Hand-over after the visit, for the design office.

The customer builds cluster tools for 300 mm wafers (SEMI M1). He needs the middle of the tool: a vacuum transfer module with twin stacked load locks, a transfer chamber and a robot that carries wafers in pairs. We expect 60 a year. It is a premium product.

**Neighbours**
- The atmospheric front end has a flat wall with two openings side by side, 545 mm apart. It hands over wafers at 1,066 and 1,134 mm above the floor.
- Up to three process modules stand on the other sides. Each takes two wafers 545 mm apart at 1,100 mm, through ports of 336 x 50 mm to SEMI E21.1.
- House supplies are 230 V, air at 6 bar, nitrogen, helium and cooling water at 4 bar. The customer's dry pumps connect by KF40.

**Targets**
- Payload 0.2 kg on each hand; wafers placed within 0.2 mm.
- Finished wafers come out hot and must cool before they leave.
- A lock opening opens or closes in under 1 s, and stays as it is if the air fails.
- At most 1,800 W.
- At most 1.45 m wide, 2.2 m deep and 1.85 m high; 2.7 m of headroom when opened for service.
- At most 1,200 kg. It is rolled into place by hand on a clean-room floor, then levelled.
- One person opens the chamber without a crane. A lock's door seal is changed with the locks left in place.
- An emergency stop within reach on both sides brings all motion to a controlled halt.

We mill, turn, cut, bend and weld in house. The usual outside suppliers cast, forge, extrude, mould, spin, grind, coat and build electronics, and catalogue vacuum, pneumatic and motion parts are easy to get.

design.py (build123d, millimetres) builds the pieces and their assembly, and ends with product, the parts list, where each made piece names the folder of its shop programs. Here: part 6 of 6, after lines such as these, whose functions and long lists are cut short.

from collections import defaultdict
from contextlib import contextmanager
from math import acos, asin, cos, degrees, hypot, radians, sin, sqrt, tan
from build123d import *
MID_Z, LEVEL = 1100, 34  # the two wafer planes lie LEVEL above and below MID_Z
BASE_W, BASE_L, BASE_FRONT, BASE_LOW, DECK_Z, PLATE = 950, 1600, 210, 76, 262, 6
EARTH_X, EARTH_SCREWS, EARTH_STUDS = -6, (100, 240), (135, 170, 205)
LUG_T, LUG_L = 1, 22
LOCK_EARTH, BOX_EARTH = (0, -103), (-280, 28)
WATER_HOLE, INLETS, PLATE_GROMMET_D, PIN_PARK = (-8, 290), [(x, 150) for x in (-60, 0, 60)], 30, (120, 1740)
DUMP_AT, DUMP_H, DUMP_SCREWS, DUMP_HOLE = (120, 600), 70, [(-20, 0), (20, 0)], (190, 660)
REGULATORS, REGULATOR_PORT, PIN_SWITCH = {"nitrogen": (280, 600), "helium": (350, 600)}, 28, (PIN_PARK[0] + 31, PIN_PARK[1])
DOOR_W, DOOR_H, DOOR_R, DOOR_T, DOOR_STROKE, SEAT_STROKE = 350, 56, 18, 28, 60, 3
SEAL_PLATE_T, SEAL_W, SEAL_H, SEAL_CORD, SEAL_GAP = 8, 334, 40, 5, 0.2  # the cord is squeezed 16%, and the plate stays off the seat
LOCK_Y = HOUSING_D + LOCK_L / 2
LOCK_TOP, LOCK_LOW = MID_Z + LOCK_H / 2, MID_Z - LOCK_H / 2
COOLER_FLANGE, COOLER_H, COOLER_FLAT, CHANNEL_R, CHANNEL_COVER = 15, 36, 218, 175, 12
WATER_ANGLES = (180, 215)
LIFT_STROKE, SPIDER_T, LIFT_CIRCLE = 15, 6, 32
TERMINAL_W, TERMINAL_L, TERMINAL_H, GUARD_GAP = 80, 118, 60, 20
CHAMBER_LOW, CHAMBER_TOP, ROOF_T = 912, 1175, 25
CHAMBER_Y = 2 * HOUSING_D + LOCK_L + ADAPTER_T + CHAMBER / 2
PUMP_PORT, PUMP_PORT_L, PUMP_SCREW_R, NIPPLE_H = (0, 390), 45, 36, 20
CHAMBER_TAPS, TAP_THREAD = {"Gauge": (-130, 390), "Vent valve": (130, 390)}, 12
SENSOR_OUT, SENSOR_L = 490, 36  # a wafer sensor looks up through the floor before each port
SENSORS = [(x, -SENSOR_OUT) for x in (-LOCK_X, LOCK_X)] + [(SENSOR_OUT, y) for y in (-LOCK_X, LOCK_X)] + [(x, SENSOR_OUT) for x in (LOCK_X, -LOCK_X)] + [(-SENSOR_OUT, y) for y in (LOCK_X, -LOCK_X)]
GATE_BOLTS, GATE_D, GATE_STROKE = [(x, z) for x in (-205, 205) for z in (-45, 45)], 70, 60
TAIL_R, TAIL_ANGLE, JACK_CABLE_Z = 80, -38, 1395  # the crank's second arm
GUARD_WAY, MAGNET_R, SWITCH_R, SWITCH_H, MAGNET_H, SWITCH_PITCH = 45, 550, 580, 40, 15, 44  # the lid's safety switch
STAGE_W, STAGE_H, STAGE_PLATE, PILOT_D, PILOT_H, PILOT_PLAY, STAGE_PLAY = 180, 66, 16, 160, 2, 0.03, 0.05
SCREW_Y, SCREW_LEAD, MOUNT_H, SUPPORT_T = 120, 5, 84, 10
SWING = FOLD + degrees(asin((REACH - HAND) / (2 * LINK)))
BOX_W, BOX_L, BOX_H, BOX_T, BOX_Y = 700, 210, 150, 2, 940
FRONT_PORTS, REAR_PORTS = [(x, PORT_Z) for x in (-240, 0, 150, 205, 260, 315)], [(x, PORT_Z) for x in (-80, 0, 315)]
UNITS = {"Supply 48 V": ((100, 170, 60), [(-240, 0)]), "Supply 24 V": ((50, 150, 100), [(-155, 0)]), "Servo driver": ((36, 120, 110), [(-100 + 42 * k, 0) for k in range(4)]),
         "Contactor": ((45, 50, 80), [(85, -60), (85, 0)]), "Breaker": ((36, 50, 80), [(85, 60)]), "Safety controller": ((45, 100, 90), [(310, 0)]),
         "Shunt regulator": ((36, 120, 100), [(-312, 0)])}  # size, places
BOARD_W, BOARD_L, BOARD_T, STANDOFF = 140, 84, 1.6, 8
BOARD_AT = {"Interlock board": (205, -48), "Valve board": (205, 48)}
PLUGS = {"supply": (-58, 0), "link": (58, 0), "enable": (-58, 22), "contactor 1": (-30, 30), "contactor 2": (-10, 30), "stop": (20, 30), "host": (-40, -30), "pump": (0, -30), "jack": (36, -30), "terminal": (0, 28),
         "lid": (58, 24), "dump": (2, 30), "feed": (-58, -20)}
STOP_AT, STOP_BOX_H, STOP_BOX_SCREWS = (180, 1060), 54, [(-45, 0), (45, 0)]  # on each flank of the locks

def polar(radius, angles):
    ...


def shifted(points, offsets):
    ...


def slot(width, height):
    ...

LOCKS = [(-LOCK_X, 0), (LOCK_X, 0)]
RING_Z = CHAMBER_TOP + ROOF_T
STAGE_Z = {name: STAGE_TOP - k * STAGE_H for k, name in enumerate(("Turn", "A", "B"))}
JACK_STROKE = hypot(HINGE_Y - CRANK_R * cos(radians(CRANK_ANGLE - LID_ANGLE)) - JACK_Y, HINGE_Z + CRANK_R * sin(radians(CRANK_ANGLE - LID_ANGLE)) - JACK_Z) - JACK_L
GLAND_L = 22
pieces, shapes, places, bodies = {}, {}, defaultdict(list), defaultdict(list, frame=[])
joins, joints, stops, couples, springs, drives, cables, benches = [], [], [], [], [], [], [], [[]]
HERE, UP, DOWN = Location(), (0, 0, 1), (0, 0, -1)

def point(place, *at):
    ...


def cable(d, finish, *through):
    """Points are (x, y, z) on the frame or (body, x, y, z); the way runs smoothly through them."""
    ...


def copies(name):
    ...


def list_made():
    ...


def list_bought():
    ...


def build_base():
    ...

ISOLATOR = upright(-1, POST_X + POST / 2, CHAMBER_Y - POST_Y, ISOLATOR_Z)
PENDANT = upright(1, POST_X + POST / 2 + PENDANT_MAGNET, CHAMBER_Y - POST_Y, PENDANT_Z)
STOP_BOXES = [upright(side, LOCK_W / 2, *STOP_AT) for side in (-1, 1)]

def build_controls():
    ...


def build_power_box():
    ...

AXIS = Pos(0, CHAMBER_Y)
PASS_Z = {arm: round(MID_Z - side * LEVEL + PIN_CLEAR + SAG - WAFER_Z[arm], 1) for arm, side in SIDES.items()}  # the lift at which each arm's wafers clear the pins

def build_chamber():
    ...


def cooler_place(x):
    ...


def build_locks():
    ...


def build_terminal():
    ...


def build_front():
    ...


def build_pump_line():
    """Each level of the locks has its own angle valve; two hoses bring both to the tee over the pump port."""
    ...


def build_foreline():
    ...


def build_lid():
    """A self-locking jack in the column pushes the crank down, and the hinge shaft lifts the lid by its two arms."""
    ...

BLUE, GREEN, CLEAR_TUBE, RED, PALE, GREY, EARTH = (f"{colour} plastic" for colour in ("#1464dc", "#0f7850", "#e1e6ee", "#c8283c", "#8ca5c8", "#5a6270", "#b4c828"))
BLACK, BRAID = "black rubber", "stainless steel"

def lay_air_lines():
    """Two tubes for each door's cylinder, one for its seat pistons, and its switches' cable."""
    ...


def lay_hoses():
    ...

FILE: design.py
def lay_wires():
    box = lambda x, y, z: (x, BOX_Y + y, DECK_Z + z)
    through = lambda port, way, aside=0: [box(port[0] + aside, way * (BOX_L / 2 + y), port[1]) for y in (30, 0, -14)]  # inward
    end = lambda unit, k, way, aside=0: box(UNITS[unit][1][k][0] + aside, UNITS[unit][1][k][1] + way * (UNITS[unit][0][1] / 2 - 5), BOX_T + UNITS[unit][0][2] - 14)
    plug = lambda name, board="Interlock board": box(*shifted([PLUGS[name]], [BOARD_AT[board]])[0], STANDOFF + BOARD_T + 10)
    above = lambda p, z=128: (p[0], p[1], DECK_Z + z)

    def link(d, finish, start, stop, z=126):
        between = lambda share: [a + (b - a) * share for a, b in zip(start, stop)]
        cable(d, finish, start, above(between(0.02), z - 14), above(between(0.25), z), above(between(0.75), z), above(between(0.98), z - 14), stop)

    # From the three inlets under the deck, out of the window, and over the deck into the box; the mains by way of the isolator
    glands = [[point(ISOLATOR, x, -52 - GLAND_L - y, 45) for y in (60, 0)] for x in (20, -20)]
    for k, ((x, z), port, home) in enumerate(zip(INLETS, (FRONT_PORTS[0], *FRONT_PORTS[2:4]), (end("Breaker", 0, 1), plug("host"), plug("pump")))):
        shift = 24 * (k - 1)
        cable(20, BLACK, (x, 1792, z), (x, 1690, z), (x, 1200, z), (x, 790, z), (-230 + 2 * shift, 520, z), (-335 + shift, 290, 140), (-338 + shift, 185, 152), (-324 + shift, 140, 237), (-308 + shift, 195, 318),
              (-309 + shift, 330, 335), (-313 + shift, 520, 310), *[(-130, 735 - shift, 300), *through(port, -1)[:2]] if k else [(-430, 680, 380), (-480, 755, 540), *glands[0]])
        cable(8, BLACK, *through(port, -1)[1:], *[box(-190, -20, 132), box(30, 70, 134), above(home, 110)] if k == 0 else [above(home, 60)], home)
    cable(12, BLACK, *glands[1][::-1], (-484, 770, 560), (-440, 712, 440), (-320, 716, 375), (-245, 760, 362), *through(FRONT_PORTS[0], -1)[:2])
    # Fieldbus: from the host socket's cable to the first driver, and on from each to the next
    bus = [[above(end("Servo driver", k, 0, aside), BOX_T + UNITS["Servo driver"][0][2]) for aside in (-9, 9)] for k in range(4)]
    cable(6, GREEN, *through(FRONT_PORTS[2], -1, -8)[1:], box(110, -80, 130), box(0, -24, 138), above(bus[0][0], 132), bus[0][0])
    for (_, out), (on, _) in zip(bus, bus[1:]):
        cable(6, GREEN, out, above(out, 126), box((out[0] + on[0]) / 2, 0, 138), above(on, 126), on)
    for supply in ("Supply 48 V", "Supply 24 V"):
        link(6, BLACK, end("Breaker", 0, -1), end(supply, 0, 1), 132)
    link(8, RED, end("Supply 48 V", 0, -1), end("Contactor", 0, -1), 132)
    link(8, RED, end("Contactor", 0, 1), end("Contactor", 1, -1), 100)
    link(6, RED, end("Contactor", 1, 1), end("Shunt regulator", 0, -1), 144)
    # The lid jack's feed, through the second pole of both contactors
    link(5, BLUE, plug("feed"), end("Contactor", 0, -1, 8), 114)
    link(5, BLUE, end("Contactor", 0, 1, 8), end("Contactor", 1, -1, 8), 100)
    link(5, BLUE, end("Contactor", 1, 1, 8), plug("feed"), 108)
    for k in range(4):
        link(6, RED, end("Contactor", 1, 1), end("Servo driver", k, -1, 8))
        link(5, GREEN, plug("enable"), end("Servo driver", k, -1, -8), 133)
        link(4, BLUE, end("Supply 24 V", 0, -1), end("Servo driver", k, -1), 139)
    for k, board in enumerate(BOARD_AT):
        link(5, BLUE, end("Supply 24 V", 0, -1), plug("supply", board), 136)
        link(4, BLUE, plug(f"contactor {k + 1}"), end("Contactor", k, 1, 14), 100)
        link(4, GREY, end("Contactor", k, 1, -14), end("Safety controller", 0, 1, 4 * k - 16), 118)  # its mirror contact
    link(5, GREY, plug("link"), plug("link", "Valve board"), 60)
    link(4, BLUE, end("Supply 24 V", 0, -1), end("Safety controller", 0, -1, -18), 141)
    for name, aside in (("stop", -12), ("lid", -6)):
        link(5, RED, plug(name), end("Safety controller", 0, -1, aside), 112)
    # Motors: power and encoder side by side, with a slack loop under the can for the lift
    for k, z in enumerate(STAGE_Z.values()):
        for d, aside in ((6, -3), (5, 3)):
            x, hole = 14 * (k - 1) + aside, CHAMBER_Y - STAGE_W / 2
            cable(d, BLACK, ("spindle", aside, hole + 17, z - 48), ("spindle", aside, hole - 4, z - 48), ("spindle", x, hole - 34, z - 72), ("spindle", x, hole - 44, 460), (x + 40, hole - 10, 340), (x, hole - 60, 310),
                  *through(REAR_PORTS[1], 1, x / 2), above(end("Servo driver", k + 1, 1, aside), 118), end("Servo driver", k + 1, 1, aside))
    for d, z in ((8, 274), (6, 254)):
        cable(d, BLACK, (0, CHAMBER_Y + SCREW_Y - 54, z), (-4, CHAMBER_Y + 30, z + 4), (-70, CHAMBER_Y - 100, 320), *through(REAR_PORTS[0], 1, (z - 264) / 2), above(end("Servo driver", 0, 1), 118), end("Servo driver", 0, 1))
    cable(6, BLACK, ("jack", 0, 556, 1420), (0, 574, JACK_CABLE_Z + 1), (0, 596, 1388), (0, 612, 1340), (0, 612, 1000), (0, 680, 600), (0, 740, 400), *through(FRONT_PORTS[1], -1), box(90, -88, 110), above(plug("jack"), 60),
          plug("jack"))
    # To the safety controller: both stop buttons and the pendant from the front, the lid's switch, the service pin's and the chamber's gauge from the rear
    inward = lambda port, way, aside: [*through(port, way, aside), above(end("Safety controller", 0, way, aside + 8), 106), end("Safety controller", 0, way, aside + 8)]
    for stop, side, over in zip(STOP_BOXES, (-1, 1), ([(-450, 560, 600), (-300, 700, 420), (100, 715, 400)], [(450, 560, 600)])):
        cable(6, BLACK, *[point(stop, 0, -35 - GLAND_L - y, STOP_BOX_H / 2) for y in (0, 20)], (side * 505, 260, 930), (side * 490, 440, 800), *over, (310, 735, 380), *inward(FRONT_PORTS[5], -1, 6 * side))
    cable(7, BLACK, *[point(PENDANT, 0, -95 - GLAND_L - y, 22) for y in (0, 40)], (500, 760, 420), (520, 690, 330), (440, 640, 300), (335, 700, 340), *inward(FRONT_PORTS[5], -1, 0))
    switch = AXIS * Rot(0, 0, GUARD_WAY) * Pos(SWITCH_R, 0, RING_Z)
    cable(5, BLACK, point(switch, 10, 0, 12), point(switch, 60, 0, 8), point(switch, 180, 0, 10), point(switch, 210, 0, -50), point(switch, 200, 0, -300), (470, 1660, 760), (340, 1200, 420), *inward(REAR_PORTS[2], 1, 4))
    gauge = CHAMBER_TAPS["Gauge"][0], CHAMBER_Y + CHAMBER_TAPS["Gauge"][1], CHAMBER_LOW - NIPPLE_H - 70
    cable(4, BLACK, gauge, (*gauge[:2], gauge[2] - 60), (0, 1640, 600), (260, 1480, 420), (300, 1200, 380), *inward(REAR_PORTS[2], 1, -4))
    cable(5, BLACK, *[(PIN_SWITCH[0] + x, PIN_SWITCH[1], DECK_Z + 12) for x in (10, 40)], (270, 1660, 280), (305, 1450, 290), (320, 1200, 340), *inward(REAR_PORTS[2], 1, -10))
    coil = DUMP_AT[0], DUMP_AT[1] + 56, DECK_Z - PLATE - 24
    cable(5, BLACK, coil, (135, 690, 222), (175, 680, 215), (*DUMP_HOLE, DECK_Z - 12), (*DUMP_HOLE, DECK_Z + 14), (170, 740, 350), *through(FRONT_PORTS[1], -1, 8), box(110, -86, 104), above(plug("dump"), 60), plug("dump"))
    # The wafer sensors, one after the other under the chamber's floor, to the terminal's input block
    tails = [(x, CHAMBER_Y + y, CHAMBER_LOW - SENSOR_L) for x, y in SENSORS[1:] + SENSORS[:1]]
    for a, b in zip(tails, tails[1:]):
        cable(4, GREY, a, *[(*[u + (v - u) * share for u, v in zip(a[:2], b)], a[2] - sag) for share, sag in ((0.03, 14), (0.2, 26), (0.8, 26), (0.97, 14))], b)
    cable(4, GREY, tails[-1], (-262, 770, 856), (-150, 735, 850), (-128, 560, 860), (-150, 440, 870), (-150, 300, 885), (-80, 240, 945), (-30, 219, 970))
    cable(12, GREY, (-TERMINAL_W / 2, 130, 975), (-90, 120, 950), (-160, 100, 850), (-172, 96, 620), (-208, 104, 477), (-194, 130, 346), (-135, 150, 220), (-2, 160, 163), (110, 160, 234), (154, 172, 353), (190, 225, 430),
          (275, 400, 385), (285, 700, 350), *through(FRONT_PORTS[4], -1), above(plug("terminal", "Valve board"), 80), plug("terminal", "Valve board"))
    # Earth: the bar's three studs go to the mains inlet, the power box and the locks
    studs = [[(EARTH_X - x, BASE_FRONT - PLATE - 3.5, z) for x in (LUG_L - 8, LUG_L + 6)] for z in EARTH_STUDS]
    cable(5, EARTH, *studs[0], (-56, 194, 124), (-70, 190, 92), (-96, 196, 122), (-110, 300, 130), (-85, 790, 128), (-85, 1690, 128), (INLETS[0][0] - 6, 1792, INLETS[0][1] - 6))
    cable(5, EARTH, *studs[1], (-70, 194, 146), (-154, 195, 148), (-230, 205, 187), (-262, 330, 245), (-275, 345, 300), (-380, 300, 290), (-420, 268, 275), (-440, 330, 330), (-350, 700, 300), (-335, 820, 292), *[box(BOX_EARTH[0] - x, -BOX_L / 2 - 3.5, BOX_EARTH[1]) for x in (LUG_L + 8, LUG_L - 8)])
    cable(5, EARTH, *studs[2], (-70, 192, 200), (-128, 215, 205), (-175, 280, 220), (-246, 345, 248), (-236, 380, 400), (-200, 250, 800), (-90, 240, 965), *[(LOCK_EARTH[0] - x, LOCK_Y + LOCK_EARTH[1], LOCK_LOW - 3.5) for x in (LUG_L + 10, LUG_L - 8)])


def lay_cables():
    lay_air_lines()
    lay_hoses()
    lay_wires()


def doors(level, end, opened):
    """The seats and the doors of one level, left and right."""
    return [{f"{level} {lock} {end} {what}": travel * opened for lock in ("left", "right")} for what, travel in (("seat", SEAT_STROKE), ("door", DOOR_STROKE))]


def cooling_water():
    """Through each cooling plate, from one union to the other."""
    mouths = [[point(cooler_place(x), *at, -COOLER_FLANGE - 20) for at in polar(CHANNEL_R, WATER_ANGLES)] for x, _ in LOCKS]
    return [{"of": "water", "bar": 4, "in": inlet, "out": outlet, "bore": 6} for inlet, outlet in mouths]


def rated_loads(tool):
    """The cooling water, 1 bar of air on a shut door, and the payload on a hand."""
    return [{"in": "Cooling plate-1", "bar": 4}, {"joint": "upper left inner seat", "newtons": round(0.1013 * slot(SEAL_W, SEAL_H).area)},
            {"on": tool["on"], "newtons": round(9.81 * tool["payload_kg"]), "way": list(DOWN), "at": tool["at"]}]


def teach_run():
    reach, gates = round(SWING, 1), lambda at: {f"right gate {k}": at for k in (1, 2)}
    lifts = lambda at: {f"{side} wafer lift": at for side in ("left", "right")}
    upper, lower, outer = doors("upper", "inner", 1), doors("lower", "inner", 1), doors("upper", "outer", 1) + doors("lower", "outer", 1)
    moves = [({"lid jack": JACK_STROKE, "lift": PASS_Z["A"], **upper[0], **lower[0], **outer[0], **outer[2]}, 1.2), ({**upper[1], **outer[1], **outer[3]}, 0.5), ({"reach A": reach}, 0.8), ({"reach A": 0}, 0.8),
             ({"turn": 90, "lift": PASS_Z["A"] - LEVEL, **gates(GATE_STROKE), **doors("upper", "inner", 0)[1]}, 0.9), ({"reach A": reach}, 0.7), ({"reach A": 0}, 0.7),
             ({"turn": 0, "lift": PASS_Z["B"], **gates(0), **lower[1]}, 0.9), ({"reach B": reach}, 0.7), (lifts(LIFT_STROKE), 0.3), (lifts(0), 0.3), ({"reach B": 0}, 0.7),
             ({"lid jack": 0, "lift": 0, **doors("lower", "inner", 0)[1], **doors("upper", "outer", 0)[1], **doors("lower", "outer", 0)[1]}, 1)]
    return [{"move": move, "seconds": seconds} for move, seconds in moves]


if __name__ == "__main__":
    list_made()
    list_bought()
    build_base()
    build_power_box()
    build_foreline()
    tools = build_chamber()
    build_locks()
    build_pump_line()
    build_terminal()
    crank_pin = build_lid()
    build_front()
    build_controls()
    lay_cables()

    assembly = Compound(children=[
        *copies("Deck"),  # Deck
        *copies("Base side"),  # Base side
        *copies("Base rib"),  # Base rib
        *copies("Base front"),  # Base front
        *copies("Base rear"),  # Base rear
        *copies("Foot plate"),  # Foot plate
        *copies("Post"),  # Post
        *copies("Post pad"),  # Post pad
        *copies("Cross rail"),  # Cross rail
        *copies("Hose guard"),  # Hose guard
        *copies("Foot"),  # Foot
        *copies("Foot nut"),  # Foot nut
        *copies("Outrigger left"),  # Outrigger left
        *copies("Outrigger cheek"),  # Outrigger cheek
        *copies("Gusset"),  # Gusset
        *copies("Castor"),  # Castor
        *copies("Castor screw"),  # Castor screw
        *copies("Screw M12x20"),  # Screw M12x20
        *copies("Outrigger right"),  # Outrigger right
        *copies("Supply valve"),  # Supply valve
        *copies("Supply actuator"),  # Supply actuator
        *copies("Screw M6x16"),  # Screw M6x16
        *copies("Return valve"),  # Return valve
        *copies("Return actuator"),  # Return actuator
        *copies("Dump valve"),  # Dump valve
        *copies("Vent regulator"),  # Vent regulator
        *copies("Button screw M6x16"),  # Button screw M6x16
        *copies("Utility panel"),  # Utility panel
        *copies("Panel union"),  # Panel union
        *copies("Union nut"),  # Union nut
        *copies("Button screw M5x8"),  # Button screw M5x8
        *copies("Earth bar"),  # Earth bar
        *copies("Button screw M6x12"),  # Button screw M6x12
        *copies("Earth lug"),  # Earth lug
        *copies("Button screw M5x6"),  # Button screw M5x6
        *copies("Deck union"),  # Deck union
        *copies("Standpipe"),  # Standpipe
        *copies("Plate grommet"),  # Plate grommet
        *copies("Service pin"),  # Service pin
        *copies("Pin switch"),  # Pin switch
        *copies("Screw M4x16"),  # Screw M4x16
        *copies("Mains inlet"),  # Mains inlet
        *copies("Inlet nut"),  # Inlet nut
        *copies("Host socket"),  # Host socket
        *copies("Pump socket"),  # Pump socket
        *copies("Box tray"),  # Box tray
        *copies("Grommet"),  # Grommet
        *copies("Clinch nut M4"),  # Clinch nut M4
        *copies("Clinch nut M5"),  # Clinch nut M5
        *copies("Standoff"),  # Standoff
        *copies("Interlock board"),  # Interlock board
        *copies("Button screw M3x6"),  # Button screw M3x6
        *copies("Valve board"),  # Valve board
        *copies("Supply 48 V"),  # Supply 48 V
        *copies("Button screw M4x8"),  # Button screw M4x8
        *copies("Supply 24 V"),  # Supply 24 V
        *copies("Servo driver"),  # Servo driver
        *copies("Contactor"),  # Contactor
        *copies("Breaker"),  # Breaker
        *copies("Safety controller"),  # Safety controller
        *copies("Shunt regulator"),  # Shunt regulator
        *copies("Button screw M6x10"),  # Button screw M6x10
        *copies("Box cover"),  # Box cover
        *copies("Tee"),  # Tee
        *copies("Header pipe"),  # Header pipe
        *copies("KF flange"),  # KF flange
        *copies("Riser pipe"),  # Riser pipe
        *copies("Riser plate"),  # Riser plate
        *copies("Chamber"),  # Chamber
        *copies("Drive flange"),  # Drive flange
        *copies("Flange ring"),  # Flange ring
        *copies("Spine"),  # Spine
        *copies("Screw M8x30"),  # Screw M8x30
        *copies("Guide rail"),  # Guide rail
        *copies("Guide block"),  # Guide block
        *copies("Guide bar left"),  # Guide bar left
        *copies("Screw M4x25"),  # Screw M4x25
        *copies("Guide bar right"),  # Guide bar right
        *copies("Screw M8x16"),  # Screw M8x16
        *copies("Neck"),  # Neck
        *copies("Bearing 80x100 inner"),  # Bearing 80x100 inner
        *copies("Bearing 80x100 outer"),  # Bearing 80x100 outer
        *copies("Turn shaft"),  # Turn shaft
        *copies("Turn seal"),  # Turn seal
        *copies("Flush screw M3x10"),  # Flush screw M3x10
        *copies("Neck plate"),  # Neck plate
        *copies("Neck ring"),  # Neck ring
        *copies("Screw M5x16"),  # Screw M5x16
        *copies("Bearing 50x65 inner"),  # Bearing 50x65 inner
        *copies("Bearing 50x65 outer"),  # Bearing 50x65 outer
        *copies("Reach shaft"),  # Reach shaft
        *copies("Reach seal"),  # Reach seal
        *copies("Bearing 20x32 inner"),  # Bearing 20x32 inner
        *copies("Bearing 20x32 outer"),  # Bearing 20x32 outer
        *copies("Inner seal"),  # Inner seal
        *copies("Motor housing"),  # Motor housing
        *copies("Stator"),  # Stator
        *copies("Rotor hub Turn"),  # Rotor hub Turn
        *copies("Rotor"),  # Rotor
        *copies("Encoder ring"),  # Encoder ring
        *copies("Flush screw M4x16"),  # Flush screw M4x16
        *copies("Encoder reader"),  # Encoder reader
        *copies("Rotor hub A"),  # Rotor hub A
        *copies("Flush screw M5x16"),  # Flush screw M5x16
        *copies("Inner shaft"),  # Inner shaft
        *copies("Hub key"),  # Hub key
        *copies("Rotor hub B"),  # Rotor hub B
        *copies("End plate"),  # End plate
        *copies("Taper washer"),  # Taper washer
        *copies("Screw M8x20"),  # Screw M8x20
        *copies("Tie rod"),  # Tie rod
        *copies("Tie nut"),  # Tie nut
        *copies("Bellows foot"),  # Bellows foot
        *copies("Lift bellows"),  # Lift bellows
        *copies("Bellows head"),  # Bellows head
        *copies("Screw M5x20"),  # Screw M5x20
        *copies("Screw M6x30"),  # Screw M6x30
        *copies("Screw mount"),  # Screw mount
        *copies("Screw support"),  # Screw support
        *copies("Support sleeve"),  # Support sleeve
        *copies("Screw M4x12"),  # Screw M4x12
        *copies("Ball screw"),  # Ball screw
        *copies("Ball nut"),  # Ball nut
        *copies("Coupling"),  # Coupling
        *copies("Lift motor"),  # Lift motor
        *copies("Lift motor shaft"),  # Lift motor shaft
        *copies("Screw M6x20"),  # Screw M6x20
        *copies("Screw M8x100"),  # Screw M8x100
        *copies("Screw M5x25"),  # Screw M5x25
        *copies("Screw M8x40"),  # Screw M8x40
        *copies("Drive can"),  # Drive can
        *copies("Pump port"),  # Pump port
        *copies("Angle valve"),  # Angle valve
        *copies("KF clamp"),  # KF clamp
        *copies("Tube adapter"),  # Tube adapter
        *copies("Gauge"),  # Gauge
        *copies("Vent valve"),  # Vent valve
        *copies("Wafer sensor"),  # Wafer sensor
        *copies("Screw M12x30"),  # Screw M12x30
        *copies("Hub"),  # Hub
        *copies("Shoulder post"),  # Shoulder post
        *copies("Drive pulley A"),  # Drive pulley A
        *copies("Band eye"),  # Band eye
        *copies("Flush screw M3x8"),  # Flush screw M3x8
        *copies("Flush screw M5x20"),  # Flush screw M5x20
        *copies("Shoulder pulley"),  # Shoulder pulley
        *copies("Bearing 25x37 inner"),  # Bearing 25x37 inner
        *copies("Bearing 25x37 outer"),  # Bearing 25x37 outer
        *copies("Shoulder spacer"),  # Shoulder spacer
        *copies("Hub band"),  # Hub band
        *copies("Pulley key"),  # Pulley key
        *copies("Drive pulley B"),  # Drive pulley B
        *copies("Hub lid"),  # Hub lid
        *copies("Arm stop"),  # Arm stop
        *copies("Flush screw M5x12"),  # Flush screw M5x12
        *copies("Flush screw M3x12"),  # Flush screw M3x12
        *copies("Upper arm"),  # Upper arm
        *copies("Elbow A post"),  # Elbow A post
        *copies("Shoulder sun"),  # Shoulder sun
        *copies("Flush screw M5x30"),  # Flush screw M5x30
        *copies("Elbow A pulley"),  # Elbow A pulley
        *copies("Elbow A spacer"),  # Elbow A spacer
        *copies("Upper arm band"),  # Upper arm band
        *copies("Upper arm lid"),  # Upper arm lid
        *copies("Elbow B post"),  # Elbow B post
        *copies("Elbow B pulley"),  # Elbow B pulley
        *copies("Elbow B spacer"),  # Elbow B spacer
        *copies("Forearm A"),  # Forearm A
        *copies("Wrist post"),  # Wrist post
        *copies("Elbow sun"),  # Elbow sun
        *copies("Wrist pulley"),  # Wrist pulley
        *copies("Wrist spacer"),  # Wrist spacer
        *copies("Forearm band"),  # Forearm band
        *copies("Forearm A lid"),  # Forearm A lid
        *copies("Hand carrier A"),  # Hand carrier A
        *copies("Hand dowel"),  # Hand dowel
        *copies("Hand"),  # Hand
        *copies("Levelling screw"),  # Levelling screw
        *copies("Flush screw M4x12"),  # Flush screw M4x12
        *copies("Hand pad"),  # Hand pad
        *copies("Flush screw M4x25"),  # Flush screw M4x25
        *copies("Wrist cap"),  # Wrist cap
        *copies("Wafer"),  # Wafer
        *copies("Forearm B"),  # Forearm B
        *copies("Hand carrier B"),  # Hand carrier B
        *copies("Forearm B lid"),  # Forearm B lid
        *copies("Roof ring"),  # Roof ring
        *copies("Chamber roof"),  # Chamber roof
        *copies("Dome ring"),  # Dome ring
        *copies("Process valve"),  # Process valve
        *copies("Process gate"),  # Process gate
        *copies("Screw M8x80"),  # Screw M8x80
        *copies("Valve adapter"),  # Valve adapter
        *copies("Adapter dowel"),  # Adapter dowel
        *copies("Pocket ring"),  # Pocket ring
        *copies("Throat ring"),  # Throat ring
        *copies("Lock body"),  # Lock body
        *copies("Joint dowel"),  # Joint dowel
        *copies("Valve housing"),  # Valve housing
        *copies("Door stop"),  # Door stop
        *copies("Sealing screw M6x50"),  # Sealing screw M6x50
        *copies("Actuator frame"),  # Actuator frame
        *copies("Stem bush"),  # Stem bush
        *copies("Stop bush"),  # Stop bush
        *copies("Passage plug"),  # Passage plug
        *copies("Bay elbow"),  # Bay elbow
        *copies("Door cylinder"),  # Door cylinder
        *copies("Door piston"),  # Door piston
        *copies("Stem coupling"),  # Stem coupling
        *copies("Door stem"),  # Door stem
        *copies("Bore plug"),  # Bore plug
        *copies("Stem ring"),  # Stem ring
        *copies("Stem bellows"),  # Stem bellows
        *copies("Stem cup"),  # Stem cup
        *copies("Stem pin"),  # Stem pin
        *copies("Stem elbow"),  # Stem elbow
        *copies("Foot ring"),  # Foot ring
        *copies("Actuator cover"),  # Actuator cover
        *copies("Throttle"),  # Throttle
        *copies("Air elbow"),  # Air elbow
        *copies("Air fitting"),  # Air fitting
        *copies("Tie mount"),  # Tie mount
        *copies("Valve bonnet"),  # Valve bonnet
        *copies("Bonnet ring"),  # Bonnet ring
        *copies("Door"),  # Door
        *copies("Seat cylinder"),  # Seat cylinder
        *copies("Seat piston"),  # Seat piston
        *copies("Seal plate"),  # Seal plate
        *copies("Sealing screw M6x16"),  # Sealing screw M6x16
        *copies("Door seal"),  # Door seal
        *copies("Screw M6x25"),  # Screw M6x25
        *copies("Seat sensor"),  # Seat sensor
        *copies("Seat reflector"),  # Seat reflector
        *copies("Slot ring"),  # Slot ring
        *copies("Screw M8x110"),  # Screw M8x110
        *copies("Centre plate"),  # Centre plate
        *copies("Wafer pin"),  # Wafer pin
        *copies("Centre ring"),  # Centre ring
        *copies("Lock lid"),  # Lock lid
        *copies("Lock ring"),  # Lock ring
        *copies("Sight glass"),  # Sight glass
        *copies("Handle"),  # Handle
        *copies("Cooling plate"),  # Cooling plate
        *copies("Channel cover"),  # Channel cover
        *copies("Lift ring"),  # Lift ring
        *copies("Lift cylinder"),  # Lift cylinder
        *copies("Lift rod"),  # Lift rod
        *copies("Lift spider"),  # Lift spider
        *copies("Flush screw M6x16"),  # Flush screw M6x16
        *copies("Hose union"),  # Hose union
        *copies("Drop pipe"),  # Drop pipe
        *copies("Upper stub"),  # Upper stub
        *copies("Stub flange"),  # Stub flange
        *copies("Stub ring"),  # Stub ring
        *copies("Stub clamp"),  # Stub clamp
        *copies("Screw M6x50"),  # Screw M6x50
        *copies("Diffuser"),  # Diffuser
        *copies("Lower stub"),  # Lower stub
        *copies("Relief valve"),  # Relief valve
        *copies("Pump manifold"),  # Pump manifold
        *copies("Offset pipe"),  # Offset pipe
        *copies("Pump nipple"),  # Pump nipple
        *copies("Duct ring"),  # Duct ring
        *copies("Pump bellows"),  # Pump bellows
        *copies("Screw M6x40"),  # Screw M6x40
        *copies("Pump pipe"),  # Pump pipe
        *copies("Pipe stand"),  # Pipe stand
        *copies("Valve terminal"),  # Valve terminal
        *copies("Screw M6x70"),  # Screw M6x70
        *copies("Guard spacer"),  # Guard spacer
        *copies("Terminal guard"),  # Terminal guard
        *copies("Button screw M5x30"),  # Button screw M5x30
        *copies("Lid ring"),  # Lid ring
        *copies("Lid dome"),  # Lid dome
        *copies("Lid yoke"),  # Lid yoke
        *copies("Screw M8x25"),  # Screw M8x25
        *copies("Column shim"),  # Column shim
        *copies("Column plate"),  # Column plate
        *copies("Column"),  # Column
        *copies("Column knuckle"),  # Column knuckle
        *copies("Screw M5x30"),  # Screw M5x30
        *copies("Screw M10x30"),  # Screw M10x30
        *copies("Lid jack"),  # Lid jack
        *copies("Jack rod"),  # Jack rod
        *copies("Lid crank"),  # Lid crank
        *copies("Crank pin"),  # Crank pin
        *copies("Pin screw"),  # Pin screw
        *copies("Jack pin"),  # Jack pin
        *copies("Hinge shaft"),  # Hinge shaft
        *copies("Crank screw"),  # Crank screw
        *copies("Hinge bush"),  # Hinge bush
        *copies("Lid arm"),  # Lid arm
        *copies("End washer"),  # End washer
        *copies("Column cap"),  # Column cap
        *copies("Docking frame"),  # Docking frame
        *copies("Button screw M5x10"),  # Button screw M5x10
        *copies("Docking gasket"),  # Docking gasket
        *copies("Side bracket"),  # Side bracket
        *copies("Isolator"),  # Isolator
        *copies("Service pendant"),  # Service pendant
        *copies("Pendant magnet"),  # Pendant magnet
        *copies("Stop box"),  # Stop box
        *copies("Stop button"),  # Stop button
        *copies("Lid switch"),  # Lid switch
        *copies("Screw M4x20"),  # Screw M4x20
        *copies("Lid magnet"),  # Lid magnet
    ])

    product = {
        "name": "Vacuum wafer transfer module with twin stacked load locks",
        "yearly": 60,
        "pieces": pieces,
        "bodies": dict(bodies),
        "joins": joins,
        "joints": joints,
        "stops": stops,
        "loops": [crank_pin],
        "couples": couples,
        "springs": springs,
        "drives": drives,
        "tools": tools,

        # 230 V AC, 10 A: mains inlet, lockable isolator, breaker, both supplies; earth bar to the inlet, and to a stud of its own on the box and on the locks.
        # 48 V, 31 A: supply, two contactors in series, four servo drivers of 20 A (peak 60 A), and on the drivers' side the shunt regulator:
        #   it takes the 46 W that the air gives back on each rise of the lift, and 240 W in a quick stop.
        #   Driver 1: lift motor (18 A, peak 54), its 24 V brake and its encoder, by two cables through rear port 1.
        #   Drivers 2 to 4: turn, reach A and reach B (7 A, peak 20) and their 5 V ring encoders, by two cables each through rear port 2.
        #   Fieldbus: host socket, front port 3, driver 1, and from each driver to the next.
        # 24 V, 10 A: supply, the drivers' logic and brake, the safety controller, both boards, and through the second pole of both contactors the lid jack.
        #   Safety controller: in come the two stop buttons and the pendant (front port 6), the lid's switch, the parked service pin's switch and the chamber gauge's atmosphere relay
        #   (rear port 3), the contactors' mirror contacts, and both of the jack's leads. It frees the interlock board's two relays and RUN after a reset, with the lid shut,
        #   or with the key at service and the enabling switch held.
        #   A stop is of category 1: RUN drops at once and the drivers brake along the path, in 0.33 s at most; after 0.5 s the two relays drop, and the drivers short their windings.
        #   It works the jack's relays only with RUN off, a pendant button held, the pin parked and the chamber vented. With the jack at work, a stop, or a lead that stays live
        #   after its button is let go, drops both contactors without delay.
        #   Interlock board: its two relays switch the contactors and SAFE, which feeds the drivers' enable, the dump valve (front port 2) and all valve coils;
        #   RUN goes on to the drivers' quick-stop inputs; two more relays reverse the lid jack (5 A, front port 2); host and pump cables come through front ports 3 and 4.
        #   Valve board: the terminal's 32 coils (0.6 A in all), and through its input block the cylinders' switches, the eight seat sensors, the three gauges and the eight wafer sensors,
        #   by one cable through front port 5. Its outputs are off until the host's latch pulses run. The coils that shut inner doors and gates are fed through the reach drivers' arm-home contacts.
        #   A door counts as shut with its cylinder's lower switch made and its seat gap over 2.6 mm: only then are the coils fed that unseat and open the doors opposite.
        #   Its own opening coil is fed only with its seat gap under 0.5 mm, so a seal that sticks is not dragged.
        # Air, 6 bar: panel union, dump valve, terminal, then tubes to 8 doors, their 8 seats, 2 wafer lifts and 6 process gates (in pairs, on bistable valves; check valves hold them when the air is dumped),
        #   and to 3 pump valves, 3 vent valves and 2 water valves, which spring shut.
        # Vacuum: the upper locks, the lower locks and the chamber each have a pump valve, a vent valve and a gauge. Nitrogen and helium come at 0.5 bar from their regulators,
        #   and enter the locks through diffusers; a relief valve keeps each level under 0.2 bar, and the chamber's lid lifts by itself. The hoses' own end fittings aren't drawn
        "cables": cables,
        "order": benches[0],
        "show": teach_run(),
        "spec": {"grams": 1010000, "volts": 230, "watts": 1800, "flows": cooling_water(), "loads": rated_loads(tools[0])},
    }
